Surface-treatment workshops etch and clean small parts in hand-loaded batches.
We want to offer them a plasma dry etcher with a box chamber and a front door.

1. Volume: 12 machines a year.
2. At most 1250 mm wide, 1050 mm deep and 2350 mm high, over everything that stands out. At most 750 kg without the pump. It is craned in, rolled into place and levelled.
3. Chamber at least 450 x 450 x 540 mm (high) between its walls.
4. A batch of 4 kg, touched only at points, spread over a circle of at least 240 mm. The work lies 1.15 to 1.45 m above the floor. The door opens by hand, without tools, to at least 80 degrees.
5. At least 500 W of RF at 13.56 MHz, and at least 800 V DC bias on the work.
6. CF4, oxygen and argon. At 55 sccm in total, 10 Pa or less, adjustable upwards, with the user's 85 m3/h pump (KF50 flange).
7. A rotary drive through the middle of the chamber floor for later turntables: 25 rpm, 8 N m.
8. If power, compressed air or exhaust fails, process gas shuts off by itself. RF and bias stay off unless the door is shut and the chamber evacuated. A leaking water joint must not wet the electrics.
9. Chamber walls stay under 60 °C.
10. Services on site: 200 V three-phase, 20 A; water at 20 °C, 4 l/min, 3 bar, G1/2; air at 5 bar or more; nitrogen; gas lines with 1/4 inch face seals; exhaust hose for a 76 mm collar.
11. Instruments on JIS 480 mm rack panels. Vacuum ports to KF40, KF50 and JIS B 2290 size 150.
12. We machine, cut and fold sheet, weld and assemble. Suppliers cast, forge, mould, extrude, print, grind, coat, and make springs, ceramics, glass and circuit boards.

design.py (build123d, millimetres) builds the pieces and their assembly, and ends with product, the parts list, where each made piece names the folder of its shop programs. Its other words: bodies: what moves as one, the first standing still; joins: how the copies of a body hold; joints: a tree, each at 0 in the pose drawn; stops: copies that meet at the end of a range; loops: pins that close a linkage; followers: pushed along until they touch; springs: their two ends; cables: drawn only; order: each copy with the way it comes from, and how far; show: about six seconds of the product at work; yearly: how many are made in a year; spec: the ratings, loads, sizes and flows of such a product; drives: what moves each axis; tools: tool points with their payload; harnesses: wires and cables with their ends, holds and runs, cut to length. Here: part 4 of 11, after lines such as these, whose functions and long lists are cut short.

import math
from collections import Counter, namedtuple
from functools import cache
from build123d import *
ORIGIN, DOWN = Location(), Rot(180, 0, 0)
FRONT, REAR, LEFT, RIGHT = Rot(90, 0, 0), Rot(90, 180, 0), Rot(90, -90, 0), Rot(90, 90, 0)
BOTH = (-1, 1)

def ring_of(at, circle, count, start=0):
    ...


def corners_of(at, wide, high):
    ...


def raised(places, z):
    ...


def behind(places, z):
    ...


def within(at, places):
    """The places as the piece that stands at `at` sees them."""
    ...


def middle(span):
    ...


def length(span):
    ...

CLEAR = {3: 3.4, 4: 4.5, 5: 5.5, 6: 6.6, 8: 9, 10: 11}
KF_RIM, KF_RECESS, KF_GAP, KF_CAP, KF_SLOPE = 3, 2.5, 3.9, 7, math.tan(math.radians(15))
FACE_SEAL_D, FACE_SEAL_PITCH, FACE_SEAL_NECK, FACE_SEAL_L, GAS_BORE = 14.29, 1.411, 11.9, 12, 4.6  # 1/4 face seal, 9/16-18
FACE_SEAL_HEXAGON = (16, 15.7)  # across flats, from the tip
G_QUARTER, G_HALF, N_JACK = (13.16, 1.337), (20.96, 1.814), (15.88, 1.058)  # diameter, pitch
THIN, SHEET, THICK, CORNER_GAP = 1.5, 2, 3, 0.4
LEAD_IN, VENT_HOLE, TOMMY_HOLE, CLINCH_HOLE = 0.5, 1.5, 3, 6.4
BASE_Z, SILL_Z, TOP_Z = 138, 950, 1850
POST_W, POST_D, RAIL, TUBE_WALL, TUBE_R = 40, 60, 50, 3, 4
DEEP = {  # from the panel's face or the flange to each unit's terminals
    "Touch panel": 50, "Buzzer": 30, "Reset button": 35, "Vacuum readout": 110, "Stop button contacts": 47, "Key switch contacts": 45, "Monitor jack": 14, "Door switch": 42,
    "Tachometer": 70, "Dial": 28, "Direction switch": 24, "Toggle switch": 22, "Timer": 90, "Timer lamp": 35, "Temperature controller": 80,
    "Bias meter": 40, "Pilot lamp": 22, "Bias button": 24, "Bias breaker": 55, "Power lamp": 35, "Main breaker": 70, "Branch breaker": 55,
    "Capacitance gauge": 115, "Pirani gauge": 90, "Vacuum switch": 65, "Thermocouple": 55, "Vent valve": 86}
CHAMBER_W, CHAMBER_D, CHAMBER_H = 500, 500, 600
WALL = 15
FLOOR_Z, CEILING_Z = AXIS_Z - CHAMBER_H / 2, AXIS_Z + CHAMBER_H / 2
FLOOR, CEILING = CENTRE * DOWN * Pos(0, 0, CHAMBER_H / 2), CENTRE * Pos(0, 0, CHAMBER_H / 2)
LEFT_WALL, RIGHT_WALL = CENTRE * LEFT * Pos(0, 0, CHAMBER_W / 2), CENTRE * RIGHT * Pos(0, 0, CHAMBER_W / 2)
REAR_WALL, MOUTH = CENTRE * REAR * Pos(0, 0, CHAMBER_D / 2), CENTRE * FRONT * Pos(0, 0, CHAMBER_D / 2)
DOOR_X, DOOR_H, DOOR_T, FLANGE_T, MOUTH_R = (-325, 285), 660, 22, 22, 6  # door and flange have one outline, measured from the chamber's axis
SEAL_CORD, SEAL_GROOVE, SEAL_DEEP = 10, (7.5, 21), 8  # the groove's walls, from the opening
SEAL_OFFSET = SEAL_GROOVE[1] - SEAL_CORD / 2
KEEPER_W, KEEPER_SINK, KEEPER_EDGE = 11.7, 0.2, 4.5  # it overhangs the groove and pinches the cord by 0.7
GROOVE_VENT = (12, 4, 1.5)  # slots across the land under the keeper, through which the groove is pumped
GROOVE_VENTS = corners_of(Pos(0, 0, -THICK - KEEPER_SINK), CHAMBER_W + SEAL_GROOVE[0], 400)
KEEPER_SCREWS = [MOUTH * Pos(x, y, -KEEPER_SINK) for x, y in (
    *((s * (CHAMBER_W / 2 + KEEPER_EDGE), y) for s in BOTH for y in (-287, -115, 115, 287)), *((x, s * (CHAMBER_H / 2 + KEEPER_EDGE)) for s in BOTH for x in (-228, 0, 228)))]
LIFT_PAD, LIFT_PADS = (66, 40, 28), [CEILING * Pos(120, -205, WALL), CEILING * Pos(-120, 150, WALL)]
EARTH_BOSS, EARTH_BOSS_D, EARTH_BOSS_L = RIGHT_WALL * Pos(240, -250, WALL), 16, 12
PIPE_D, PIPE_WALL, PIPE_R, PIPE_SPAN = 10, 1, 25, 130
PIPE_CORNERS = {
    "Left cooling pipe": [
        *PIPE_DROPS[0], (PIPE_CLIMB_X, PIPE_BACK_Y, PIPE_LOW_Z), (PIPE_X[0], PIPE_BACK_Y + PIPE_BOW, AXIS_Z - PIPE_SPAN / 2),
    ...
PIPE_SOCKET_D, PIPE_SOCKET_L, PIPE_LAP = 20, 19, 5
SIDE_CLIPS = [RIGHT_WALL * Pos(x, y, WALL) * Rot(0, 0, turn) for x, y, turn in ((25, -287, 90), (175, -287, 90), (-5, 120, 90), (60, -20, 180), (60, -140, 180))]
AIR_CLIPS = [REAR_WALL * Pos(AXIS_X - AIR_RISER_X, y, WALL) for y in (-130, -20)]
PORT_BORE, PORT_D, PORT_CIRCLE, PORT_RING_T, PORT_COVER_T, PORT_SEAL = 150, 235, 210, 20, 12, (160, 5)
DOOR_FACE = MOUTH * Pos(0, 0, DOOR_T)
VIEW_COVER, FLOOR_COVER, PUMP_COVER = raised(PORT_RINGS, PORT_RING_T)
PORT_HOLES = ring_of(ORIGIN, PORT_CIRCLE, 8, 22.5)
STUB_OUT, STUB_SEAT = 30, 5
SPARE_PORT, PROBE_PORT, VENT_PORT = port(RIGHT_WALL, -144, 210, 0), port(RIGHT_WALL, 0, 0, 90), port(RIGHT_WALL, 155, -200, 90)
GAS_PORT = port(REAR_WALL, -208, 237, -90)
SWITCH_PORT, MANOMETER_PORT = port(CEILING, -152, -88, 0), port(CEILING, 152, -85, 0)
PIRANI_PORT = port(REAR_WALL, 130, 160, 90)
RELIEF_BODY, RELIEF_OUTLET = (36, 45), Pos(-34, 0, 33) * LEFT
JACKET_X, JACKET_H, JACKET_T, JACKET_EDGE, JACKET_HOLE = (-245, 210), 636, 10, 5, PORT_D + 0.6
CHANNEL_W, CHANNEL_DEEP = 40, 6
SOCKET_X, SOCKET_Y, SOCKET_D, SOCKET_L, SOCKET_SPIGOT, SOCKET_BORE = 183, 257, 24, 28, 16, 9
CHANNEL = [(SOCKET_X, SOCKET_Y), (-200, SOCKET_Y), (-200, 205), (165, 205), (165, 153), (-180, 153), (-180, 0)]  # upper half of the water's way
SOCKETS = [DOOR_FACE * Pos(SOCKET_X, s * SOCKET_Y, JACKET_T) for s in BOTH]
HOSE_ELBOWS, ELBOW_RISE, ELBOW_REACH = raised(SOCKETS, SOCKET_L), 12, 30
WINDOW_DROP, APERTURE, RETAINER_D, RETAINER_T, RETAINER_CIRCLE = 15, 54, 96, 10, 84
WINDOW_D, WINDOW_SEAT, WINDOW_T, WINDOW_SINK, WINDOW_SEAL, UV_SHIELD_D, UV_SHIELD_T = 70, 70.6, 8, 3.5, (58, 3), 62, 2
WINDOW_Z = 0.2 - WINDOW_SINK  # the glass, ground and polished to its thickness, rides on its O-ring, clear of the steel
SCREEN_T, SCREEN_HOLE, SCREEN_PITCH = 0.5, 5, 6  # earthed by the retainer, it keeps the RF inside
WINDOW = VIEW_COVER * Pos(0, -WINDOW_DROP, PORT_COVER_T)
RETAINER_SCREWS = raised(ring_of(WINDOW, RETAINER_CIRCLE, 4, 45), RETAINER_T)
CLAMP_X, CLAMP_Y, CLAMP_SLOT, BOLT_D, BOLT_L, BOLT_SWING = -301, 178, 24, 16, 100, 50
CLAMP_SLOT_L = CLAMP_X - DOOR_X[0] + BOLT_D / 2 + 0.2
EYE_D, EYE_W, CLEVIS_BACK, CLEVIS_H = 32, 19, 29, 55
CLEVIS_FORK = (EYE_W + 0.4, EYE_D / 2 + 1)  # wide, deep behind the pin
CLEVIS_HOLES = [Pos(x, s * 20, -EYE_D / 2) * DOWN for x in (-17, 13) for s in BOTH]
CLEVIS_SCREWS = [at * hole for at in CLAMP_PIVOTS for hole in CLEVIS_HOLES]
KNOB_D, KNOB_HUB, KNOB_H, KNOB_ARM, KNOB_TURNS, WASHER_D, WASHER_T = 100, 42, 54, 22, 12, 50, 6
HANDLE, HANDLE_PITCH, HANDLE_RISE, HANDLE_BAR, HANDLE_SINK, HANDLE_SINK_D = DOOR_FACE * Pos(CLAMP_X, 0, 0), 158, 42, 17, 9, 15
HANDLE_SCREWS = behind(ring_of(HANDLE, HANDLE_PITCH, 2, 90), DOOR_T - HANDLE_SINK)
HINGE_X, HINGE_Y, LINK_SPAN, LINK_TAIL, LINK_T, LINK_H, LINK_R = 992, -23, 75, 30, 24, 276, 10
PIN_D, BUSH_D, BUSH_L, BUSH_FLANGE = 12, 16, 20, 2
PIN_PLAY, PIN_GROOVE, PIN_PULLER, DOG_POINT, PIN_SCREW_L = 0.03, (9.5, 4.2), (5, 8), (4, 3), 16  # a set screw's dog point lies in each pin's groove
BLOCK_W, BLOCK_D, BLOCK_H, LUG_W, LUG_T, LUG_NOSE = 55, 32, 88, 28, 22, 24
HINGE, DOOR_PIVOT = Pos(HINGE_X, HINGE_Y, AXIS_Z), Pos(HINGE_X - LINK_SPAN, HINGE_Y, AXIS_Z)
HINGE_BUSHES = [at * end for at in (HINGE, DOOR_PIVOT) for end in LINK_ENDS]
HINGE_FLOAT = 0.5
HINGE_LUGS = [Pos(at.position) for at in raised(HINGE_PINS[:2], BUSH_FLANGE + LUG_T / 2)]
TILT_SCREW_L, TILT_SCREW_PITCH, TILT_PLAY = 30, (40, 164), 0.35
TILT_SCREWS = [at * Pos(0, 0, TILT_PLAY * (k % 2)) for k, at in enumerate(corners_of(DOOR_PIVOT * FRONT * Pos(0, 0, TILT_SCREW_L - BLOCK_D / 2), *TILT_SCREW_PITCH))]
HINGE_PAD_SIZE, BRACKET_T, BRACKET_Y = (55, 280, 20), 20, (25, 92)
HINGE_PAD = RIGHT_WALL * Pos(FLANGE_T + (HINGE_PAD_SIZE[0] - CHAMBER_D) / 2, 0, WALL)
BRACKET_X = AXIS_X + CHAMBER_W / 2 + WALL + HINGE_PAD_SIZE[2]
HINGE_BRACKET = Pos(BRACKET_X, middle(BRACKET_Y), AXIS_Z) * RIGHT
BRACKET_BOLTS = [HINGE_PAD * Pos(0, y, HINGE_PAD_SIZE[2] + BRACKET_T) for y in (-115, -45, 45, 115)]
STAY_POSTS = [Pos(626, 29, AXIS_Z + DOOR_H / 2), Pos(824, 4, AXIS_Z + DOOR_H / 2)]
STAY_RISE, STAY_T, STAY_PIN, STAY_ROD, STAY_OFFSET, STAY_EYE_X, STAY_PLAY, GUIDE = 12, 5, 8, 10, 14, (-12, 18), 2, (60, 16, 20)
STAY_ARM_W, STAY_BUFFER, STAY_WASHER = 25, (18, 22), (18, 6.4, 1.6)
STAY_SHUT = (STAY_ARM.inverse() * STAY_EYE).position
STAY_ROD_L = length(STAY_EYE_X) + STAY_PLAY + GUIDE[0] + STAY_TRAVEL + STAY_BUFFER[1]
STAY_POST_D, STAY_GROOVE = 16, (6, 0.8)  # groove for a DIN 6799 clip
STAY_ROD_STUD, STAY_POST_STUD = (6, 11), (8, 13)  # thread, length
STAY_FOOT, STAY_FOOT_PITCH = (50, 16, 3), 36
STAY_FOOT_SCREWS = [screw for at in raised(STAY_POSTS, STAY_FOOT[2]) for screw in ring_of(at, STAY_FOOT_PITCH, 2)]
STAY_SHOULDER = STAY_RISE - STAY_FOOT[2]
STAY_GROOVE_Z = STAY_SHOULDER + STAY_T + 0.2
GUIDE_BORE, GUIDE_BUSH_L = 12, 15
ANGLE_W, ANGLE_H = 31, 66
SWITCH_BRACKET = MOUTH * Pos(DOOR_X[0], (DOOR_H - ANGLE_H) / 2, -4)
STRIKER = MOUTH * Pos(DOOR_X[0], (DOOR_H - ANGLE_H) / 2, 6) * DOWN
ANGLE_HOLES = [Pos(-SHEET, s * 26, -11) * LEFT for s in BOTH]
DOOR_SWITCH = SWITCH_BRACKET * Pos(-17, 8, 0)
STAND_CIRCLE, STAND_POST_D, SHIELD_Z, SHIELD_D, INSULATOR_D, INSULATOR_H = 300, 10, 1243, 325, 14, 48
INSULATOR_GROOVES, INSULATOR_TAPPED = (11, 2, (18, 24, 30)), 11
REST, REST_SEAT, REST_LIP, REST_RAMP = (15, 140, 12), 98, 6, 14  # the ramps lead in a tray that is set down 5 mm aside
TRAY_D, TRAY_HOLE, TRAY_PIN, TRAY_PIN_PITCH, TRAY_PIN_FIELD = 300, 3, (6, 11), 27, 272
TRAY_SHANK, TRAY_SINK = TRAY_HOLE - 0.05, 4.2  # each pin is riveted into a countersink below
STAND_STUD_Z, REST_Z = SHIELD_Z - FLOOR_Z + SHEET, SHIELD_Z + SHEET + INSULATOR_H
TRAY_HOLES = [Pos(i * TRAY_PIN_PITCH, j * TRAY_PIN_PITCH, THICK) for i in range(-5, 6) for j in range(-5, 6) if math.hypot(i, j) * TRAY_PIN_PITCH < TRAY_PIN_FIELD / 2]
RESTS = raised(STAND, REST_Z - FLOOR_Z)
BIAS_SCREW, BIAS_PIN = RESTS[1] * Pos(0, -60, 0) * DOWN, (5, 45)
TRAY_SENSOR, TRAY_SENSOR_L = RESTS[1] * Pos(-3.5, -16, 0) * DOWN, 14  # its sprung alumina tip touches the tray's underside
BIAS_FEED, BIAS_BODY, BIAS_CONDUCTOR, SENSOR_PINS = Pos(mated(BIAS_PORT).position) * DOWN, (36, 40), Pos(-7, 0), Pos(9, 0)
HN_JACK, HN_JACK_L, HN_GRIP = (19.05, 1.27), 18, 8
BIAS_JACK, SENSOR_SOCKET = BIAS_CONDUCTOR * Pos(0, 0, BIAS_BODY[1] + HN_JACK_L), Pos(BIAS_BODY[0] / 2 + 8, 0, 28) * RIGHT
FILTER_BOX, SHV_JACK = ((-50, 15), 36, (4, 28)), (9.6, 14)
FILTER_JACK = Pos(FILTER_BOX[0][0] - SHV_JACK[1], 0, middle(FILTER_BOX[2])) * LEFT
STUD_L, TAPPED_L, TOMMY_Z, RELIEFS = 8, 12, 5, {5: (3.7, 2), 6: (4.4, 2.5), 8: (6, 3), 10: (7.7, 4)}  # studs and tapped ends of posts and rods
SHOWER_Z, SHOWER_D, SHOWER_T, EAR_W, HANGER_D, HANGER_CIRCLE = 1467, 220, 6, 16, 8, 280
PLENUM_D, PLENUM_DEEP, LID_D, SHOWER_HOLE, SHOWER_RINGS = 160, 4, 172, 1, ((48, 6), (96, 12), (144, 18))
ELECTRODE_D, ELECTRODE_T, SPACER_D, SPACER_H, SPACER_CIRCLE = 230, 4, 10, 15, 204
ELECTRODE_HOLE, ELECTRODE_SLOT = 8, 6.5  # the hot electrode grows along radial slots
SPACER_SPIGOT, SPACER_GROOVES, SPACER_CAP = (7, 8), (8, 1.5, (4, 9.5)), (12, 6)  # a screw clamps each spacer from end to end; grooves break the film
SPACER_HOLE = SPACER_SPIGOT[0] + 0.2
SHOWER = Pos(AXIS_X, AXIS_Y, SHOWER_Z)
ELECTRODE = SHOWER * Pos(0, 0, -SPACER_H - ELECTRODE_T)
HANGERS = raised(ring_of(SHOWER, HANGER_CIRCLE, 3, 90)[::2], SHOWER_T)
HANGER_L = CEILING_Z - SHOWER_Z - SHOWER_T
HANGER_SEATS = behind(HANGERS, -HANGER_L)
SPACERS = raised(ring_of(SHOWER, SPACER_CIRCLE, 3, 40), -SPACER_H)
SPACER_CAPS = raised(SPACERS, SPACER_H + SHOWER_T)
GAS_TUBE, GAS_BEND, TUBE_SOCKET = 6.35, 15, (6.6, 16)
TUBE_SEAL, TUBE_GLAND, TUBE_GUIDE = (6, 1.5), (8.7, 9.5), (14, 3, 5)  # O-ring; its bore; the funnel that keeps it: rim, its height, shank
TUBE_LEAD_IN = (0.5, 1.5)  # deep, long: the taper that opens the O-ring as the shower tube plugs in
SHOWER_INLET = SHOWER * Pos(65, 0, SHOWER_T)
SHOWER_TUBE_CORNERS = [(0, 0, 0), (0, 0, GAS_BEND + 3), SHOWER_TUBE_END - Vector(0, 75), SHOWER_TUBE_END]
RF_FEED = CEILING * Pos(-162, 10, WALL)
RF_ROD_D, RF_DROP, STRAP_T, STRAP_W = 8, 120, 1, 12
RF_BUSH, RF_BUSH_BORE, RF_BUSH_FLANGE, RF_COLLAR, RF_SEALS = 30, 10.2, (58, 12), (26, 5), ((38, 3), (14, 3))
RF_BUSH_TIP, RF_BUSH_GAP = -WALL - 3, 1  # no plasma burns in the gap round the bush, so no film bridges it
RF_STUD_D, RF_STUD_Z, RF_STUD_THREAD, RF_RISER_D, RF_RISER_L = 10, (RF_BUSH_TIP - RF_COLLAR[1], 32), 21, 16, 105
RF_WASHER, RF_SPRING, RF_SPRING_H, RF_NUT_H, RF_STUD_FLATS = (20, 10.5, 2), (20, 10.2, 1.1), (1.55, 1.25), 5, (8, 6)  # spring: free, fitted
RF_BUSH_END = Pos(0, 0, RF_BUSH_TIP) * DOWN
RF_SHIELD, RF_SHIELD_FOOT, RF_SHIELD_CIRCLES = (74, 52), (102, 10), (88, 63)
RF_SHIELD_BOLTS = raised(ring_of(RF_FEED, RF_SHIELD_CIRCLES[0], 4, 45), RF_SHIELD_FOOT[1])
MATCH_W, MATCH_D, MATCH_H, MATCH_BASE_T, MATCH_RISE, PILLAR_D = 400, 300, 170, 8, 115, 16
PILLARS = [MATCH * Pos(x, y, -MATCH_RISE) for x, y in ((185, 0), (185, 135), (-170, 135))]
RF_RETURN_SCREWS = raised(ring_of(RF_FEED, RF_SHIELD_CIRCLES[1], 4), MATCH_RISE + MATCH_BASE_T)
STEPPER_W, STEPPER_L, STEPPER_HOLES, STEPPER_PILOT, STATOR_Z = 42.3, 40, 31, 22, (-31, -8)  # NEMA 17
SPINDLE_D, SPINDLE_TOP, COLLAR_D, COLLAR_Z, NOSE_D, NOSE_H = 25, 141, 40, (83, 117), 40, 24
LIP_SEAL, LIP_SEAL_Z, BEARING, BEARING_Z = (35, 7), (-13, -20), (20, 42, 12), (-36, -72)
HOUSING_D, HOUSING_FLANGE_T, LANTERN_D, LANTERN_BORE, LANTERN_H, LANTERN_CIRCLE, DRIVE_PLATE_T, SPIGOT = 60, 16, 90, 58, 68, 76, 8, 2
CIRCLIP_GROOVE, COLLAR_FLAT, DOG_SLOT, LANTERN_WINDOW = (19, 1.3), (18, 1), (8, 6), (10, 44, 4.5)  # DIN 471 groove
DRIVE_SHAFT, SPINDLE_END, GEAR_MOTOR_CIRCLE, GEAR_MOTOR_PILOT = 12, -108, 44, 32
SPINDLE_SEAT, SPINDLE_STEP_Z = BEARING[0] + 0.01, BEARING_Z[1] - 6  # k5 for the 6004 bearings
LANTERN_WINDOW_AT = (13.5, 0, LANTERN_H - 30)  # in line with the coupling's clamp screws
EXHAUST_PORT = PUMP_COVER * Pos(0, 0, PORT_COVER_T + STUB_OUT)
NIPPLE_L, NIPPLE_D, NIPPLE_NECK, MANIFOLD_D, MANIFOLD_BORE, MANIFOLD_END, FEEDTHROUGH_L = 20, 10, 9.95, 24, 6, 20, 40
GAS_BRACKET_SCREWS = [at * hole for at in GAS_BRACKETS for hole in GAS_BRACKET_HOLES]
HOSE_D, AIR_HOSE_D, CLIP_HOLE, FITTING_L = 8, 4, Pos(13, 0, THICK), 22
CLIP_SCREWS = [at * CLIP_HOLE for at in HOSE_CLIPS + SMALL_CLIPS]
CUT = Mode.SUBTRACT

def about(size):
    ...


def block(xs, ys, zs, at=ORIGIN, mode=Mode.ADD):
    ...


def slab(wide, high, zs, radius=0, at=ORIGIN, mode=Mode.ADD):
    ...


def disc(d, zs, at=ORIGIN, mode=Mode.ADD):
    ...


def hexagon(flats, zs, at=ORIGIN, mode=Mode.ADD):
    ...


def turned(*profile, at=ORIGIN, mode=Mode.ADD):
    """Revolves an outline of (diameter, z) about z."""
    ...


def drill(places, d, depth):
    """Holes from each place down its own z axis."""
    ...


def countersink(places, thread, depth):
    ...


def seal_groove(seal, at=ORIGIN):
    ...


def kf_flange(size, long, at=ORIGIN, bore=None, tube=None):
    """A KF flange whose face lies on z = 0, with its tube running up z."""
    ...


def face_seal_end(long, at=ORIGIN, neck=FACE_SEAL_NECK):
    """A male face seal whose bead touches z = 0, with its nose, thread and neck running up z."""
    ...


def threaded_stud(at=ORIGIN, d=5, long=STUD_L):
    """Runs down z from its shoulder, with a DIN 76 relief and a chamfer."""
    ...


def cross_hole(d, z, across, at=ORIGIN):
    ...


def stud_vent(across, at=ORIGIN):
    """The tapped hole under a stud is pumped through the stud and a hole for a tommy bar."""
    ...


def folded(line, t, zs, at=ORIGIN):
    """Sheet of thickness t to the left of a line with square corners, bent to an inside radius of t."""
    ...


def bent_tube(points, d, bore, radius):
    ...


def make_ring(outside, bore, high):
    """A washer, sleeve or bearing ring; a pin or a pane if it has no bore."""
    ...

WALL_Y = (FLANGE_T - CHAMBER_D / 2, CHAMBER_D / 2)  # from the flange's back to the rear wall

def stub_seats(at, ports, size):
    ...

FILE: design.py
def make_chamber_roof():
    with BuildPart() as wall:
        block(about(CHAMBER_W + 2 * WALL), (WALL_Y[0], WALL_Y[1] + WALL), (0, WALL))
        stub_seats(CEILING, [SWITCH_PORT, MANOMETER_PORT], 40)
        drill(within(CEILING, [RF_FEED]), RF_BUSH, WALL)
        drill(within(CEILING, RF_SHIELD_BOLTS), 5, RF_SHIELD_FOOT[1] + STUD_L + 2)
        drill(within(CEILING, PILLARS + HANGER_SEATS), 5, STUD_L + 2)
    return wall.part


def make_left_wall():
    with BuildPart() as wall:
        block((-WALL_Y[1], -WALL_Y[0]), about(CHAMBER_H), (0, WALL))
    return wall.part


def make_right_wall():
    with BuildPart() as wall:
        block(WALL_Y, about(CHAMBER_H), (0, WALL))
        stub_seats(RIGHT_WALL, [PROBE_PORT, VENT_PORT], 40)
        stub_seats(RIGHT_WALL, [SPARE_PORT], 50)
        drill(within(RIGHT_WALL, [at * CLIP_HOLE for at in SIDE_CLIPS]), 4, THICK + 9)
    return wall.part


def make_rear_wall():
    with BuildPart() as wall:
        slab(CHAMBER_W + 2 * WALL, CHAMBER_H, (0, WALL))
        disc(PORT_BORE, (0, WALL), mode=CUT)
        stub_seats(REAR_WALL, [GAS_PORT, PIRANI_PORT], 40)
        drill(within(REAR_WALL, [at * CLIP_HOLE for at in AIR_CLIPS] + GAS_BRACKET_SCREWS), 4, THICK + 9)
    return wall.part


def bolt_slots(zs):
    """Open to the left; each ends just beyond its swing bolt."""
    with BuildSketch(Plane.XY.offset(zs[0]), mode=Mode.PRIVATE) as slots:
        with Locations(*[(DOOR_X[0], s * CLAMP_Y) for s in BOTH]):
            SlotOverall(2 * CLAMP_SLOT_L, CLAMP_SLOT)
    extrude(slots.sketch, length(zs), mode=CUT)


def round_mouth(offset):
    """Width, height and corner radius of a line that runs so far outside the opening."""
    return CHAMBER_W + 2 * offset, CHAMBER_H + 2 * offset, MOUTH_R + offset

def make_chamber_flange():
    """It is welded on with 2 of stock on its face; face, groove, keeper's seat and holes are cut on the welded chamber."""
    with BuildPart() as flange:
        block(DOOR_X, about(DOOR_H), (-FLANGE_T, 0))
        slab(CHAMBER_W, CHAMBER_H, (-FLANGE_T, 0), MOUTH_R, mode=CUT)
        with BuildSketch():
            RectangleRounded(*round_mouth(SEAL_GROOVE[1]))
            RectangleRounded(*round_mouth(SEAL_GROOVE[0]), mode=CUT)
        extrude(amount=-SEAL_DEEP, mode=CUT)
        with BuildSketch():
            RectangleRounded(*round_mouth(SEAL_OFFSET))
        extrude(amount=-THICK - KEEPER_SINK, mode=CUT)
        with BuildSketch(*map(Plane, GROOVE_VENTS)):
            SlotOverall(*GROOVE_VENT[:2])
        extrude(amount=-GROOVE_VENT[2], mode=CUT)
        bolt_slots((-FLANGE_T, 0))
        drill(within(MOUTH, KEEPER_SCREWS), 3, 11)
        drill(within(MOUTH, CLEVIS_SCREWS), 5, EYE_D + FLANGE_T)
        drill(within(MOUTH, STAY_POSTS[:1]), STAY_POST_STUD[0], TAPPED_L)
        drill(within(MOUTH, STAY_FOOT_SCREWS[:2]), 4, TAPPED_L)
        drill(within(MOUTH, [SWITCH_BRACKET * hole for hole in ANGLE_HOLES]), 3, 11)
    return flange.part


def make_door_seal():
    with BuildPart() as seal:
        with BuildSketch(mode=Mode.PRIVATE) as line:
            RectangleRounded(*round_mouth(SEAL_OFFSET))
        with BuildSketch(Plane.XZ), Locations((CHAMBER_W / 2 + SEAL_OFFSET, 0)):
            Circle(SEAL_CORD / 2)
        sweep(path=line.sketch.wire())
    return seal.part


def make_seal_keeper():
    with BuildPart() as keeper:
        with BuildSketch(Plane.XY.offset(-KEEPER_SINK)):
            RectangleRounded(*round_mouth(KEEPER_W))
            RectangleRounded(*round_mouth(0), mode=CUT)
        extrude(amount=-THICK)
        countersink(within(MOUTH, KEEPER_SCREWS), 3, THICK)
    return keeper.part


def make_tapped_block(wide, deep, high, thread):
    with BuildPart() as pad:
        slab(wide, deep, (0, high))
        disc(thread, (0, high), mode=CUT)
    return pad.part


def make_chamber_foot():
    return make_tapped_block(RAIL - 2 * TUBE_R, RAIL - 2 * TUBE_R, FLOOR_Z - WALL - SILL_Z, 10)


def make_lifting_pad():
    return make_tapped_block(*LIFT_PAD, 12)


def make_earth_boss():
    return make_ring(EARTH_BOSS_D, 5, EARTH_BOSS_L)


def make_cooling_pipe(name):
    """It is built in its place on the chamber."""
    with BuildPart() as pipe:
        bent_tube(PIPE_CORNERS[name], PIPE_D, PIPE_D - 2 * PIPE_WALL, PIPE_R)
    return pipe.part


def make_pipe_socket():
    with BuildPart() as socket:
        disc(PIPE_SOCKET_D, (-PIPE_LAP, PIPE_SOCKET_L))
        chamfer(socket.edges().filter_by(GeomType.CIRCLE), 1)
        disc(PIPE_D + 0.1, (-PIPE_LAP, 0), mode=CUT)
        disc(PIPE_D - 2 * PIPE_WALL, (0, PIPE_SOCKET_L), mode=CUT)
        drill([Pos(0, 0, PIPE_SOCKET_L)], G_QUARTER[0], TAPPED_L)
    return socket.part


def make_port_ring():
    with BuildPart() as ring:
        turned((PORT_BORE, 0), (PORT_D, 0), (PORT_D, PORT_RING_T), (PORT_BORE, PORT_RING_T))
        seal_groove(PORT_SEAL, Pos(0, 0, PORT_RING_T))
        drill(raised(PORT_HOLES, PORT_RING_T), 10, PORT_RING_T)
    return ring.part


def port_cover():
    turned((0, 0), (PORT_D, 0), (PORT_D, PORT_COVER_T - 1), (PORT_D - 2, PORT_COVER_T), (0, PORT_COVER_T))
    drill(raised(PORT_HOLES, PORT_COVER_T), CLEAR[10], PORT_COVER_T)


def make_floor_cover():
    with BuildPart() as cover:
        port_cover()
        disc(NOSE_D, (0, PORT_COVER_T), mode=CUT)
    return cover.part


def make_exhaust_cover():
    with BuildPart() as cover:
        port_cover()
        stub_seats(PUMP_COVER, [EXHAUST_PORT], 50)
    return cover.part


def make_stub(size):
    with BuildPart() as stub:
        kf_flange(size, STUB_OUT + STUB_SEAT, DOWN)
    return stub.part


def make_kf_unit(size, *outline, probe=None):
    """A gauge or feedthrough on its flange; probe: diameter and reach of what stands into the vacuum."""
    with BuildPart() as unit:
        kf_flange(size, 7, bore=0)
        turned((0, 7), (outline[0][0], 7), *outline, (0, outline[-1][1]))
        if probe:
            disc(probe[0], (-probe[1], KF_RECESS))
    return unit.part


# ======== Chamber door ========
def make_door():
    with BuildPart() as door:
        block(DOOR_X, about(DOOR_H), (0, DOOR_T))
        disc(PORT_BORE, (0, DOOR_T), mode=CUT)
        bolt_slots((0, DOOR_T))
        drill(within(MOUTH, HANDLE_SCREWS), CLEAR[8], DOOR_T)
        drill(within(MOUTH, raised(HANDLE_SCREWS, HANDLE_SINK)), HANDLE_SINK_D, HANDLE_SINK)
        drill(within(MOUTH, STAY_POSTS[1:]), STAY_POST_STUD[0], TAPPED_L)
        drill(within(MOUTH, STAY_FOOT_SCREWS[2:]), 4, TAPPED_L)
        drill(within(MOUTH, [STRIKER * hole for hole in ANGLE_HOLES]), 3, 11)
        drill([Pos(0, DOOR_H / 2, DOOR_T / 2) * Rot(-90, 0, 0)], 10, 20)  # for a lifting eye
    return door.part


def make_water_jacket():
    with BuildPart() as jacket:
        slab(length(JACKET_X), JACKET_H, (0, JACKET_T), 2 * JACKET_EDGE, Pos(middle(JACKET_X), 0))
        fillet(jacket.edges().group_by(Axis.Z)[-1], JACKET_EDGE)
        disc(JACKET_HOLE, (0, JACKET_T), mode=CUT)
        with BuildSketch():
            for a, b in zip(CHANNEL, CHANNEL[1:]):
                with Locations((Vector(a) + Vector(b)) / 2):
                    SlotCenterToCenter(math.dist(a, b), CHANNEL_W, rotation=90 * (a[0] == b[0]))
            mirror(about=Plane.XZ)
        extrude(amount=CHANNEL_DEEP, dir=(0, 0, 1), mode=CUT)
        drill(within(DOOR_FACE, SOCKETS), SOCKET_SPIGOT, JACKET_T)
    return jacket.part


def make_water_socket():
    skin = CHANNEL_DEEP - JACKET_T
    with BuildPart() as socket:
        turned((SOCKET_BORE, skin), (SOCKET_SPIGOT - 0.1, skin), (SOCKET_SPIGOT - 0.1, 0), (SOCKET_D, 0), (SOCKET_D, SOCKET_L), (SOCKET_BORE, SOCKET_L))
        drill([Pos(0, 0, SOCKET_L)], G_QUARTER[0], TAPPED_L)
    return socket.part


def make_hose_elbow():
    nipple = Pos(0, 0, ELBOW_RISE) * RIGHT
    with BuildPart() as elbow:
        disc(G_QUARTER[0], (-10, 0))
        slab(17, 17, (0, ELBOW_RISE + 9), 3)
        disc(10, (0, ELBOW_REACH), nipple)
        hexagon(16, (ELBOW_REACH - 14, ELBOW_REACH - 2), nipple)
        disc(7, (-10, ELBOW_RISE + 4), mode=CUT)
        disc(6, (0, ELBOW_REACH), nipple, CUT)
    return elbow.part


def make_viewport_cover():
    seat = VIEW_COVER.inverse() * WINDOW
    with BuildPart() as cover:
        port_cover()
        drill([seat], APERTURE, PORT_COVER_T)
        drill([seat], WINDOW_SEAT, WINDOW_SINK)
        seal_groove(WINDOW_SEAL, seat * Pos(0, 0, -WINDOW_SINK))
        drill(within(VIEW_COVER, RETAINER_SCREWS), 4, RETAINER_T + 8)
    return cover.part


def make_window():
    return make_ring(WINDOW_D, 0, WINDOW_T)


def make_window_screen():
    with BuildPart() as screen:
        with BuildSketch():
            Circle(WINDOW_D / 2)
            with Locations(*[at for k in range(5) for at in ring_of(ORIGIN, 2 * k * SCREEN_PITCH, max(6 * k, 1))]):
                Circle(SCREEN_HOLE / 2, mode=CUT)
        extrude(amount=SCREEN_T)
    return screen.part


def make_uv_shield():
    return make_ring(UV_SHIELD_D, 0, UV_SHIELD_T)


def make_window_retainer():
    """Its step bears on the screen's rim; the UV shield lies free in the pocket before it."""
    step = WINDOW_Z + WINDOW_T + SCREEN_T
    pocket, floor = UV_SHIELD_D + 0.6, step + UV_SHIELD_T + 0.2
    with BuildPart() as retainer:
        turned((WINDOW_SEAT, 0), (RETAINER_D, 0), (RETAINER_D, RETAINER_T), (APERTURE + 3, RETAINER_T), (APERTURE, RETAINER_T - 1.5), (APERTURE, floor), (pocket, floor), (pocket, step),
               (WINDOW_SEAT, step))
        countersink(within(WINDOW, RETAINER_SCREWS), 4, RETAINER_T)
    return retainer.part


def make_door_handle():
    y = HANDLE_PITCH / 2
    with BuildPart() as handle:
        bent_tube([(0, -y, 0), (0, -y, HANDLE_RISE), (0, y, HANDLE_RISE), (0, y, 0)], HANDLE_BAR, 0, 20)
        drill(ring_of(DOWN, HANDLE_PITCH, 2, 90), 8, 16)
    return handle.part


def make_clevis():
    with BuildPart() as clevis:
        block((DOOR_X[0] - CLAMP_X, CLEVIS_BACK), about(CLEVIS_H), about(EYE_D))
        block((DOOR_X[0] - CLAMP_X, CLEVIS_FORK[1]), about(CLEVIS_FORK[0]), about(EYE_D), mode=CUT)
        disc(BOLT_D, about(CLEVIS_H), FRONT, CUT)
        drill(CLEVIS_HOLES, CLEAR[5], EYE_D)
    return clevis.part


def make_swing_bolt():
    with BuildPart() as bolt:
        disc(EYE_D - 0.4, about(EYE_W), FRONT)
        disc(BOLT_D, (0, BOLT_L))
        disc(BOLT_D + 0.1, about(EYE_W), FRONT, CUT)
    return bolt.part


def make_cross_knob():
    with BuildPart() as knob:
        with BuildSketch(Plane.XY.offset(KNOB_H - KNOB_ARM)) as star:
            Polygon(*[(Rot(0, 0, 90 * k) * Pos(x, y)).position for k in range(4) for x, y in ((KNOB_D / 2, -7), (KNOB_D / 2, 7), (15, 15))], align=None)
            fillet(star.vertices().sort_by_distance((0, 0, 0))[:4], 20)
            fillet(star.vertices().sort_by_distance((0, 0, 0))[-8:], 7)
        extrude(amount=KNOB_ARM)
        fillet(knob.edges().filter_by(Plane.XY), 4)
        turned((0, 0), (KNOB_HUB, 0), (KNOB_HUB, 10), (KNOB_HUB - 3, KNOB_H - KNOB_ARM + 4), (0, KNOB_H - KNOB_ARM + 4))
        drill([DOWN], BOLT_D, 40)
    return knob.part


def make_knob_washer():
    """Its rim is bonded round the knob's hub."""
    with BuildPart() as washer:
        turned((BOLT_D + 1, 0), (WASHER_D, 0), (WASHER_D, WASHER_T + 3), (KNOB_HUB + 0.2, WASHER_T + 3), (KNOB_HUB + 0.2, WASHER_T), (BOLT_D + 1, WASHER_T))
    return washer.part


def make_hinge_pad():
    with BuildPart() as pad:
        slab(*HINGE_PAD_SIZE[:2], (0, HINGE_PAD_SIZE[2]))
        drill(within(HINGE_PAD, BRACKET_BOLTS), 10, BRACKET_T + HINGE_PAD_SIZE[2])
    return pad.part


def make_hinge_bracket():
    with BuildPart() as bracket:
        slab(length(BRACKET_Y), LINK_H + 2 * (BUSH_FLANGE + LUG_T) + HINGE_FLOAT, (0, BRACKET_T), at=Pos(0, HINGE_FLOAT / 2))
        drill(within(HINGE_BRACKET, BRACKET_BOLTS), CLEAR[10], BRACKET_T)
    return bracket.part


def make_hinge_lug():
    with BuildPart() as lug:
        block(about(LUG_W), (-LUG_NOSE, BRACKET_Y[1] - HINGE_Y), about(LUG_T))
        block((BRACKET_X + BRACKET_T - HINGE_X, 0), (BRACKET_Y[0] - HINGE_Y, BRACKET_Y[1] - HINGE_Y), about(LUG_T))
        fillet(lug.edges().filter_by(Axis.Z).sort_by_distance((-LUG_W / 2, BRACKET_Y[0] - HINGE_Y, 0))[0], 8)
        disc(PIN_D, about(LUG_T), mode=CUT)
        disc(6, (0, LUG_NOSE), FRONT, CUT)
        drill(within(HINGE_LUGS[0], CLIP_SCREWS[:1]), 4, THICK + LUG_T)
    return lug.part


def make_hinge_link():
    with BuildPart() as link:
        block((-LINK_SPAN - LINK_TAIL, LINK_T / 2), about(LINK_T), about(LINK_H))
        fillet(link.edges().filter_by(Axis.Z).group_by(Axis.X)[-1], LINK_R)
        drill(within(HINGE, HINGE_BUSHES), BUSH_D, BUSH_L + 4)
        drill(within(HINGE, TILT_SCREWS), 8, TILT_SCREW_L)
    return link.part


def make_hinge_block():
    with BuildPart() as knuckle:
        slab(BLOCK_W, BLOCK_D, about(BLOCK_H))
        disc(PIN_D, about(BLOCK_H), mode=CUT)
        disc(6, (0, BLOCK_W / 2), RIGHT, CUT)
    return knuckle.part


def make_hinge_bush():
    with BuildPart() as bush:
        turned((PIN_D + 0.05, -BUSH_L), (BUSH_D + 0.03, -BUSH_L), (BUSH_D + 0.03, 0), (20, 0), (20, BUSH_FLANGE), (PIN_D + 0.05, BUSH_FLANGE))
    return bush.part


def make_hinge_pin(seat):
    """From the link's end it reaches into the bush, and through a seat of that length; a puller screws into its outer end."""
    d, (root, wide), groove = PIN_D - PIN_PLAY, PIN_GROOVE, Pos(0, 0, BUSH_FLANGE + seat / 2)
    with BuildPart() as pin:
        disc(d, (-BUSH_L, BUSH_FLANGE + seat))
        chamfer(pin.edges().filter_by(GeomType.CIRCLE), 1)
        turned((root, -wide / 2), (PIN_D, -wide / 2), (PIN_D, wide / 2), (root, wide / 2), at=groove, mode=CUT)
        drill([Pos(0, 0, BUSH_FLANGE + seat)], *PIN_PULLER)
    return pin.part


def make_dog_screw():
    (dog, long), end = DOG_POINT, -PIN_SCREW_L
    with BuildPart() as screw:
        turned((0, end), (dog, end), (dog, end + long), (6, end + long + 1), (6, 0), (0, 0))
        hexagon(3, (-3, 0), mode=CUT)
    return screw.part


def make_stay_post():
    groove, pin, (root, wide) = STAY_GROOVE_Z, STAY_PIN - 0.1, STAY_GROOVE
    with BuildPart() as post:
        turned((0, 0), (STAY_POST_D, 0), (STAY_POST_D, STAY_SHOULDER), (pin, STAY_SHOULDER), (pin, groove), (root, groove), (root, groove + wide), (pin, groove + wide),
               (pin, groove + 3), (0, groove + 3))
        chamfer(post.edges().group_by(Axis.Z)[-1], LEAD_IN)
        threaded_stud(ORIGIN, *STAY_POST_STUD)
        cross_hole(TOMMY_HOLE, TOMMY_Z, STAY_POST_D)
    return post.part


def make_stay_foot():
    long, wide, t = STAY_FOOT
    with BuildPart() as foot:
        slab(long, wide, (0, t), 2)
        disc(STAY_POST_STUD[0] + 0.5, (0, t), mode=CUT)
        drill(within(STAY_POSTS[0], STAY_FOOT_SCREWS[:2]), CLEAR[4], t)
    return foot.part


def make_stay_arm():
    end, edge = STAY_SHUT.X + STAY_EYE_X[0] - STAY_PLAY, STAY_SHUT.Y - STAY_OFFSET + GUIDE[1] / 2
    with BuildPart() as arm:
        with BuildSketch() as outline:
            Polygon((-10, 9), (-10, -9), (30, edge), (end, edge), (end, edge + STAY_ARM_W), (36, edge + STAY_ARM_W), (10, 9), align=None)
            fillet(outline.vertices().filter_by_position(Axis.X, -10, 36), 6)
            Circle(STAY_PIN / 2, mode=CUT)
        extrude(amount=STAY_T)
    return arm.part


def make_stay_guide():
    with BuildPart() as guide:
        slab(*GUIDE[1:], (-GUIDE[0], 0))
        drill([ORIGIN], GUIDE_BORE, GUIDE[0])
    return guide.part


def make_stay_eye():
    with BuildPart() as eye:
        slab(length(STAY_EYE_X), 28, (0, STAY_T), 2, Pos(middle(STAY_EYE_X), -5))
        disc(STAY_PIN, (0, STAY_T), mode=CUT)
    return eye.part


def make_stay_rod():
    """From bar that is sold aged to H1025: a door that is swung onto the buffer at 0.9 m/s pulls 2.1 kN, and bends it with 760 MPa of the 1000 that it bears."""
    with BuildPart() as rod:
        disc(STAY_ROD, (0, STAY_ROD_L))
        threaded_stud(Pos(0, 0, STAY_ROD_L) * DOWN, *STAY_ROD_STUD)
    return rod.part


def make_switch_angle(switch):
    with BuildPart() as angle:
        folded([(0, -16), (0, 0), (-ANGLE_W, 0)], SHEET, about(ANGLE_H), FRONT)
        drill(ANGLE_HOLES, CLEAR[3], SHEET)
        if switch:
            drill(within(SWITCH_BRACKET, [DOOR_SWITCH]), 12.2, SHEET)
    return angle.part


def make_door_switch():
    with BuildPart() as switch:
        slab(17, 26, (-DEEP["Door switch"], -SHEET), 2)
        disc(12, (-SHEET, 6))
        disc(7.1, (-7, 6), mode=CUT)
    return switch.part


def make_door_plunger():
    with BuildPart() as plunger:
        turned((0, -6), (7, -6), (7, 9), (5, 10), (0, 10))
    return plunger.part


# ======== Inside the chamber ========
def make_stand_post():
    high = SHIELD_Z - FLOOR_Z
    with BuildPart() as post:
        disc(STAND_POST_D, (0, high))
        threaded_stud()
        disc(5, (high, STAND_STUD_Z + STUD_L))  # its plain root centres the shield
        chamfer(post.edges().group_by(Axis.Z)[-1], 0.6)
        stud_vent(STAND_POST_D)
    return post.part


def make_shield_disc():
    with BuildPart() as shield:
        disc(SHIELD_D, (0, SHEET))
        drill(ring_of(Pos(0, 0, SHEET), STAND_CIRCLE, 3, 90), CLEAR[5], SHEET)
    return shield.part


def make_stand_insulator():
    root, wide, heights = INSULATOR_GROOVES
    with BuildPart() as insulator:
        disc(INSULATOR_D, (0, INSULATOR_H))
        for z in heights:
            turned((root, z), (INSULATOR_D, z), (INSULATOR_D, z + wide), (root, z + wide), mode=CUT)  # grooves break the film that settles here
        drill([DOWN, Pos(0, 0, INSULATOR_H)], 5, INSULATOR_TAPPED)
        cross_hole(VENT_HOLE, INSULATOR_TAPPED - 1, INSULATOR_D)
    return insulator.part


def make_tray_rest():
    wide, long, seat = REST
    half = [(REST_SEAT / 2, seat), (REST_SEAT / 2, seat + 1), (REST_SEAT / 2 + REST_RAMP, seat + REST_LIP), (long / 2, seat + REST_LIP), (long / 2, 0)]
    with BuildPart() as rest:
        with BuildSketch(Plane.YZ):
            Polygon(*reversed(half), *[(-y, z) for y, z in half], align=None)
        extrude(amount=wide / 2, both=True)
        countersink([Pos(0, 0, seat)], 5, seat)
        drill(within(RESTS[1], [BIAS_SCREW]), 4, STUD_L + 1)
        drill(within(RESTS[1], [TRAY_SENSOR]), 4, seat)
    return rest.part


def make_tray_sensor():
    with BuildPart() as sensor:
        turned((0, -REST[2]), (2, -REST[2]), (2, -STUD_L), (4, -STUD_L), (4, TRAY_SENSOR_L), (0, TRAY_SENSOR_L))
        hexagon(7, (0, 5))
    return sensor.part


def make_bias_feedthrough():
    """The live contact lies deep in the HN jack's insulator."""
    with BuildPart() as feedthrough:
        add(make_kf_unit(40, BIAS_BODY))
        for at in (BIAS_CONDUCTOR, SENSOR_PINS):
            disc(BIAS_PIN[0], (-BIAS_PIN[1], KF_RECESS), at)
        disc(HN_JACK[0], (-HN_JACK_L, 0), BIAS_JACK)
        drill([BIAS_JACK], 11, 10)
        slab(16, 8, (-12, 0), at=SENSOR_SOCKET)
    return feedthrough.part


def make_bias_filter():
    xs, wide, zs = FILTER_BOX
    with BuildPart() as case:
        block(xs, about(wide), zs)
        fillet(case.edges().filter_by(Axis.Z), 4)
        turned((0, 0), (HN_JACK[0], 0), (HN_JACK[0], -HN_GRIP), (23, -HN_GRIP), (23, zs[0]), (0, zs[0]))  # coupling nut
        disc(SHV_JACK[0], (-SHV_JACK[1], 0), FILTER_JACK)
    return case.part


def make_relief_valve():
    with BuildPart() as valve:
        add(make_kf_unit(40, RELIEF_BODY))
        disc(14, (RELIEF_OUTLET.position.X, 0), RELIEF_OUTLET)
        drill([RELIEF_OUTLET], 6, 12)
    return valve.part


def make_tray():
    with BuildPart() as tray:
        disc(TRAY_D, (0, THICK))
        with Locations(*behind(TRAY_HOLES, THICK)):
            CounterSinkHole(TRAY_HOLE / 2, TRAY_SINK / 2, THICK, 90)
    return tray.part


def make_tray_pin(spare=0):
    """spare: how far the shank stands out below the tray before it is riveted."""
    (d, high), end = TRAY_PIN, -THICK - spare
    tail = [(TRAY_SHANK, end)] if spare else [(TRAY_SINK, end), (TRAY_SHANK, end + (TRAY_SINK - TRAY_SHANK) / 2)]
    with BuildPart() as pin:
        turned((0, end), *tail, (TRAY_SHANK, 0), (d, 0), (d, high / 2), (d / 3, high), (0, high))
        fillet(pin.edges().group_by(Axis.Z)[-1], 1)
    return pin.part


def make_pillar(d, high, thread, in_vacuum=False):
    """A stud below, a tapped hole above."""
    with BuildPart() as pillar:
        disc(d, (0, high))
        threaded_stud()
        drill([Pos(0, 0, high)], thread, TAPPED_L)
        stud_vent(d) if in_vacuum else cross_hole(TOMMY_HOLE, TOMMY_Z, d)
    return pillar.part


def make_hanger():
    return make_pillar(HANGER_D, HANGER_L, 4, in_vacuum=True)


def shower_holes(z, d):
    drill([hole for circle, count in SHOWER_RINGS for hole in ring_of(Pos(0, 0, z), circle, count)], d, z)


def make_showerhead():
    with BuildPart() as head:
        with BuildSketch() as outline:
            Circle(SHOWER_D / 2)
            with Locations(*[at * Pos(-HANGER_CIRCLE / 4, 0, -SHOWER_T) for at in within(SHOWER, HANGERS)]):
                SlotCenterToCenter(HANGER_CIRCLE / 2, EAR_W)
            fillet([v for v in outline.vertices() if math.hypot(v.X, v.Y) < SHOWER_D / 2 + 1 and abs(v.Y) > 1], 6)
        extrude(amount=SHOWER_T)
        drill([Pos(0, 0, SHOWER_T)], PLENUM_D, PLENUM_DEEP)
        shower_holes(SHOWER_T, SHOWER_HOLE)
        drill(within(SHOWER, HANGERS), CLEAR[4], SHOWER_T)
        drill(within(SHOWER, SPACER_CAPS), SPACER_HOLE, SHOWER_T)
    return head.part


def make_plenum_lid():
    with BuildPart() as lid:
        disc(LID_D, (0, SHEET))
        drill(within(SHOWER, [SHOWER_INLET]), 6.5, SHOWER_T)
    return lid.part


def make_gas_tube(corners):
    with BuildPart() as tube:
        bent_tube(corners, GAS_TUBE, GAS_TUBE - 2 * PIPE_WALL, GAS_BEND)
    return tube.part


def make_shower_tube():
    deep, long = TUBE_LEAD_IN
    with BuildPart() as tube:
        add(make_gas_tube(SHOWER_TUBE_CORNERS))
        tip = tube.faces().sort_by(Axis.Y)[-1]
        chamfer(tip.outer_wire().edges(), deep, long, reference=tip)
    return tube.part


def make_gas_feedthrough():
    flats, start = FACE_SEAL_HEXAGON
    with BuildPart() as feedthrough:
        kf_flange(40, KF_CAP, bore=0)
        hexagon(flats, (KF_CAP, FEEDTHROUGH_L - start))  # for the second spanner
        face_seal_end(start, Pos(0, 0, FEEDTHROUGH_L) * DOWN)
        disc(GAS_BORE, (0, FEEDTHROUGH_L), mode=CUT)
        drill([DOWN], *TUBE_SOCKET)  # the shower tube plugs in here, through an O-ring
        drill([DOWN], *TUBE_GLAND)
    return feedthrough.part


def make_tube_guide():
    (rim, t, long), bore, shank = TUBE_GUIDE, TUBE_SOCKET[0], TUBE_GLAND[0] + 0.08
    with BuildPart() as guide:
        turned((rim - 2, -t), (rim, -t), (rim, 0), (shank, 0), (shank, long - LEAD_IN), (shank - 0.4, long), (bore, long), (bore, 0))
    return guide.part


def make_electrode_spacer():
    (spigot, long), (root, wide, heights) = SPACER_SPIGOT, SPACER_GROOVES
    with BuildPart() as spacer:
        turned((CLEAR[4], 0), (SPACER_D, 0), (SPACER_D, SPACER_H), (spigot, SPACER_H), (spigot, SPACER_H + long), (CLEAR[4], SPACER_H + long))
        for z in heights:
            turned((root, z), (SPACER_D, z), (SPACER_D, z + wide), (root, z + wide), mode=CUT)
    return spacer.part


def make_spacer_cap():
    """It laps the spigot that comes up through the showerhead."""
    with BuildPart() as cap:
        add(make_ring(SPACER_CAP[0], CLEAR[4], SPACER_CAP[1]))
        drill([DOWN], SPACER_HOLE, SPACER_SPIGOT[1] - SHOWER_T + LEAD_IN)
    return cap.part


def make_electrode():
    with BuildPart() as electrode:
        disc(ELECTRODE_D, (0, ELECTRODE_T))
        shower_holes(ELECTRODE_T, ELECTRODE_HOLE)
        with BuildSketch(*map(Plane, within(ELECTRODE, SPACERS))):
            SlotOverall(ELECTRODE_SLOT, CLEAR[4])
        extrude(amount=-ELECTRODE_T, mode=CUT)
    return electrode.part


def make_electrode_strap():
    drop = CEILING_Z - RF_DROP - (SHOWER_Z - SPACER_H)
    with BuildPart() as strap:
        folded([(-7, -STRAP_T), (18, -STRAP_T), (18, -drop), (62, -drop)], STRAP_T, about(STRAP_W), FRONT)
        drill([ORIGIN], CLEAR[4], STRAP_T)
    return strap.part


def make_rf_bush():
    (d, t), spigot = RF_BUSH_FLANGE, RF_BUSH - 2 * RF_BUSH_GAP
    with BuildPart() as bush:
        turned((RF_BUSH_BORE, RF_BUSH_TIP), (spigot - 2 * LEAD_IN, RF_BUSH_TIP), (spigot, RF_BUSH_TIP + LEAD_IN), (spigot, 0), (d, 0), (d, t), (RF_BUSH_BORE, t))
        seal_groove(RF_SEALS[0], DOWN)
        seal_groove(RF_SEALS[1], RF_BUSH_END)
    return bush.part


def make_rf_stud():
    """Both its tapped holes are blind, so it is tight. Of bare aluminium, it leads the rod's heat past the O-ring to the riser."""
    (bottom, top), (across, high) = RF_STUD_Z, RF_STUD_FLATS
    with BuildPart() as stud:
        disc(RF_STUD_D, RF_STUD_Z)
        chamfer(stud.edges().group_by(Axis.Z)[-1], 1)
        disc(RF_COLLAR[0], (bottom, RF_BUSH_TIP))
        drill([Pos(0, 0, top), Pos(0, 0, bottom) * DOWN], 5, STUD_L + 2)
        for s in BOTH:
            block((s * across / 2, s * RF_STUD_D), about(RF_STUD_D), (top - high, top), mode=CUT)
    return stud.part


def make_disc_spring():
    """At its fitted height, with a narrow bearing face at each edge."""
    (outside, bore, t), high = RF_SPRING, RF_SPRING_H[1]
    with BuildPart() as spring:
        turned((bore, high - t), (outside - 1, 0), (outside, 0), (outside, t), (bore + 1, high), (bore, high))
    return spring.part


def make_rf_rod():
    return make_pillar(RF_ROD_D, WALL + RF_DROP + RF_STUD_Z[0], 4, in_vacuum=True)


def make_rf_riser():
    return make_pillar(RF_RISER_D, RF_RISER_L, 4)

def make_rf_shield():
    (outside, bore), (foot, t), (bush, seat) = RF_SHIELD, RF_SHIELD_FOOT, RF_BUSH_FLANGE
    with BuildPart() as shield:
        turned((bush + 0.4, 0), (foot, 0), (foot, t), (outside, t), (outside, MATCH_RISE), (bore, MATCH_RISE), (bore, seat), (bush + 0.4, seat))
        drill(within(RF_FEED, RF_SHIELD_BOLTS), CLEAR[5], t)
        drill(within(RF_FEED, RF_RETURN_SCREWS), 4, MATCH_BASE_T + 12)
    return shield.part


# ======== Spindle ========
def make_spindle():
    clip, shoulder, (root, groove) = BEARING_Z[1], BEARING_Z[0] + BEARING[2], CIRCLIP_GROOVE
    seat, step = SPINDLE_SEAT, SPINDLE_STEP_Z
    with BuildPart() as spindle:
        turned((0, SPINDLE_END), (DRIVE_SHAFT, SPINDLE_END), (DRIVE_SHAFT, step), (seat - 1, step), (seat, step + 1.5), (seat, clip - groove), (root, clip - groove), (root, clip),
               (seat, clip), (seat, shoulder), (SPINDLE_D - 2, shoulder), (SPINDLE_D, shoulder + 2), (SPINDLE_D, SPINDLE_TOP), (0, SPINDLE_TOP))
        ends = spindle.edges().group_by(Axis.Z)
        chamfer(ends[0] + ends[-1], 1)
        block(about(SPINDLE_D), (-SPINDLE_D, COLLAR_FLAT[1] - SPINDLE_D / 2), about(COLLAR_FLAT[0]), Pos(0, 0, middle(COLLAR_Z)), CUT)  # flat for the collar's screw
    return spindle.part


def make_drive_collar():
    high = length(COLLAR_Z)
    with BuildPart() as collar:
        turned((SPINDLE_D + 0.05, 0), (COLLAR_D, 0), (COLLAR_D, high), (SPINDLE_D + 0.05, high))
        chamfer(collar.edges().filter_by(GeomType.CIRCLE), LEAD_IN)
        slab(COLLAR_D, DOG_SLOT[0], (high - DOG_SLOT[1], high), mode=CUT)  # takes a turntable's dogs
        disc(6, (0, COLLAR_D), Pos(0, 0, high / 2) * FRONT, CUT)
    return collar.part


def make_spindle_housing():
    bottom, shoulder, seals, flange = BEARING_Z[1] - SPIGOT, BEARING_Z[0] + BEARING[2], LIP_SEAL_Z[0] + LIP_SEAL[1], HOUSING_FLANGE_T
    with BuildPart() as housing:
        turned((SPINDLE_D + 1, NOSE_H), (NOSE_D - 2, NOSE_H), (NOSE_D - 0.05, NOSE_H - 1), (NOSE_D - 0.05, 0), (HOUSING_D, 0), (HOUSING_D, bottom + flange), (LANTERN_D, bottom + flange),
               (LANTERN_D, bottom), (BEARING[1] + 1, bottom), (BEARING[1], bottom + LEAD_IN), (BEARING[1], shoulder), (LIP_SEAL[0] + 1, shoulder), (LIP_SEAL[0], shoulder + 2),
               (LIP_SEAL[0], seals), (SPINDLE_D + 1, seals))
        drill(ring_of(Pos(0, 0, bottom) * DOWN, LANTERN_CIRCLE, 4, 45), 5, flange)
    return housing.part


def make_bearing_spacer():
    return make_ring(BEARING[1] - 0.1, 36, BEARING_Z[0] - BEARING_Z[1] - BEARING[2])


def make_lantern():
    """Its spigot centres it in the housing and clamps the bearings' outer rings."""
    spigot = BEARING[1] - 0.05
    with BuildPart() as lantern:
        turned((36, -SPIGOT), (spigot - 1, -SPIGOT), (spigot, LEAD_IN - SPIGOT), (spigot, 0), (LANTERN_D, 0), (LANTERN_D, LANTERN_H), (LANTERN_BORE + 1, LANTERN_H),
               (LANTERN_BORE, LANTERN_H - LEAD_IN), (LANTERN_BORE, 6), (36, 6))
        slab(*LANTERN_WINDOW[:2], about(LANTERN_D), LANTERN_WINDOW[2], Pos(LANTERN_WINDOW_AT) * FRONT, CUT)  # lets in a key, but no finger
        drill(ring_of(DOWN, LANTERN_CIRCLE, 4, 45), CLEAR[6], LANTERN_H)
    return lantern.part


def make_drive_plate():
    spigot, top = LANTERN_BORE - 0.05, DRIVE_PLATE_T + SPIGOT
    with BuildPart() as plate:
        turned((GEAR_MOTOR_PILOT, LEAD_IN), (GEAR_MOTOR_PILOT + 1, 0), (LANTERN_D, 0), (LANTERN_D, DRIVE_PLATE_T), (spigot, DRIVE_PLATE_T), (spigot, top - LEAD_IN), (spigot - 1, top),
               (GEAR_MOTOR_PILOT, top))
        drill(ring_of(DOWN, LANTERN_CIRCLE, 4, 45) + ring_of(DOWN, GEAR_MOTOR_CIRCLE, 4, 45), CLEAR[5], top)
    return plate.part


def make_gear_motor():
    with BuildPart() as motor:
        turned((0, -172), (44, -172), (44, -153.5), (52, -153.5), (52, -61.5), (56, -61.5), (56, 0), (GEAR_MOTOR_PILOT - 0.05, 0), (GEAR_MOTOR_PILOT - 0.05, 4), (0, 4))
        disc(DRIVE_SHAFT + 0.1, (-20, 4), mode=CUT)
        drill(ring_of(ORIGIN, GEAR_MOTOR_CIRCLE, 4, 45), 5, 10)
    return motor.part


def stepper_slice(zs):
    with BuildSketch(Plane.XY.offset(zs[0]), mode=Mode.PRIVATE) as outline:
        Rectangle(STEPPER_W, STEPPER_W)
        chamfer(outline.vertices(), 4.5)
    extrude(outline.sketch, length(zs))


def make_stepper():
    with BuildPart() as caps:
        stepper_slice((-STEPPER_L, STATOR_Z[0]))
        stepper_slice((STATOR_Z[1], 0))
        disc(STEPPER_PILOT, (0, 2))
        disc(5.2, (-7, 2), mode=CUT)
        drill(corners_of(ORIGIN, STEPPER_HOLES, STEPPER_HOLES), 3, 4.5)
    return caps.part


def make_stepper_stator():
    with BuildPart() as stator:
        stepper_slice(STATOR_Z)
    return stator.part


def make_stepper_shaft():
    with BuildPart() as shaft:
        disc(5, (-6.8, 24))
        block(about(5), (2, 3), (9, 24), mode=CUT)
    return shaft.part


def make_output_shaft(d, out):
    with BuildPart() as shaft:
        disc(d, (-20, out))
    return shaft.part


def make_coupling(d, long, bores):
    hub = long / 3
    with BuildPart() as coupling:
        turned((bores[0], 0), (d, 0), (d, hub), (0.85 * d, hub), (0.85 * d, long - hub), (d, long - hub), (d, long), (bores[1], long), (bores[1], long / 2 + 1), (bores[0], long / 2 - 1))
    return coupling.part
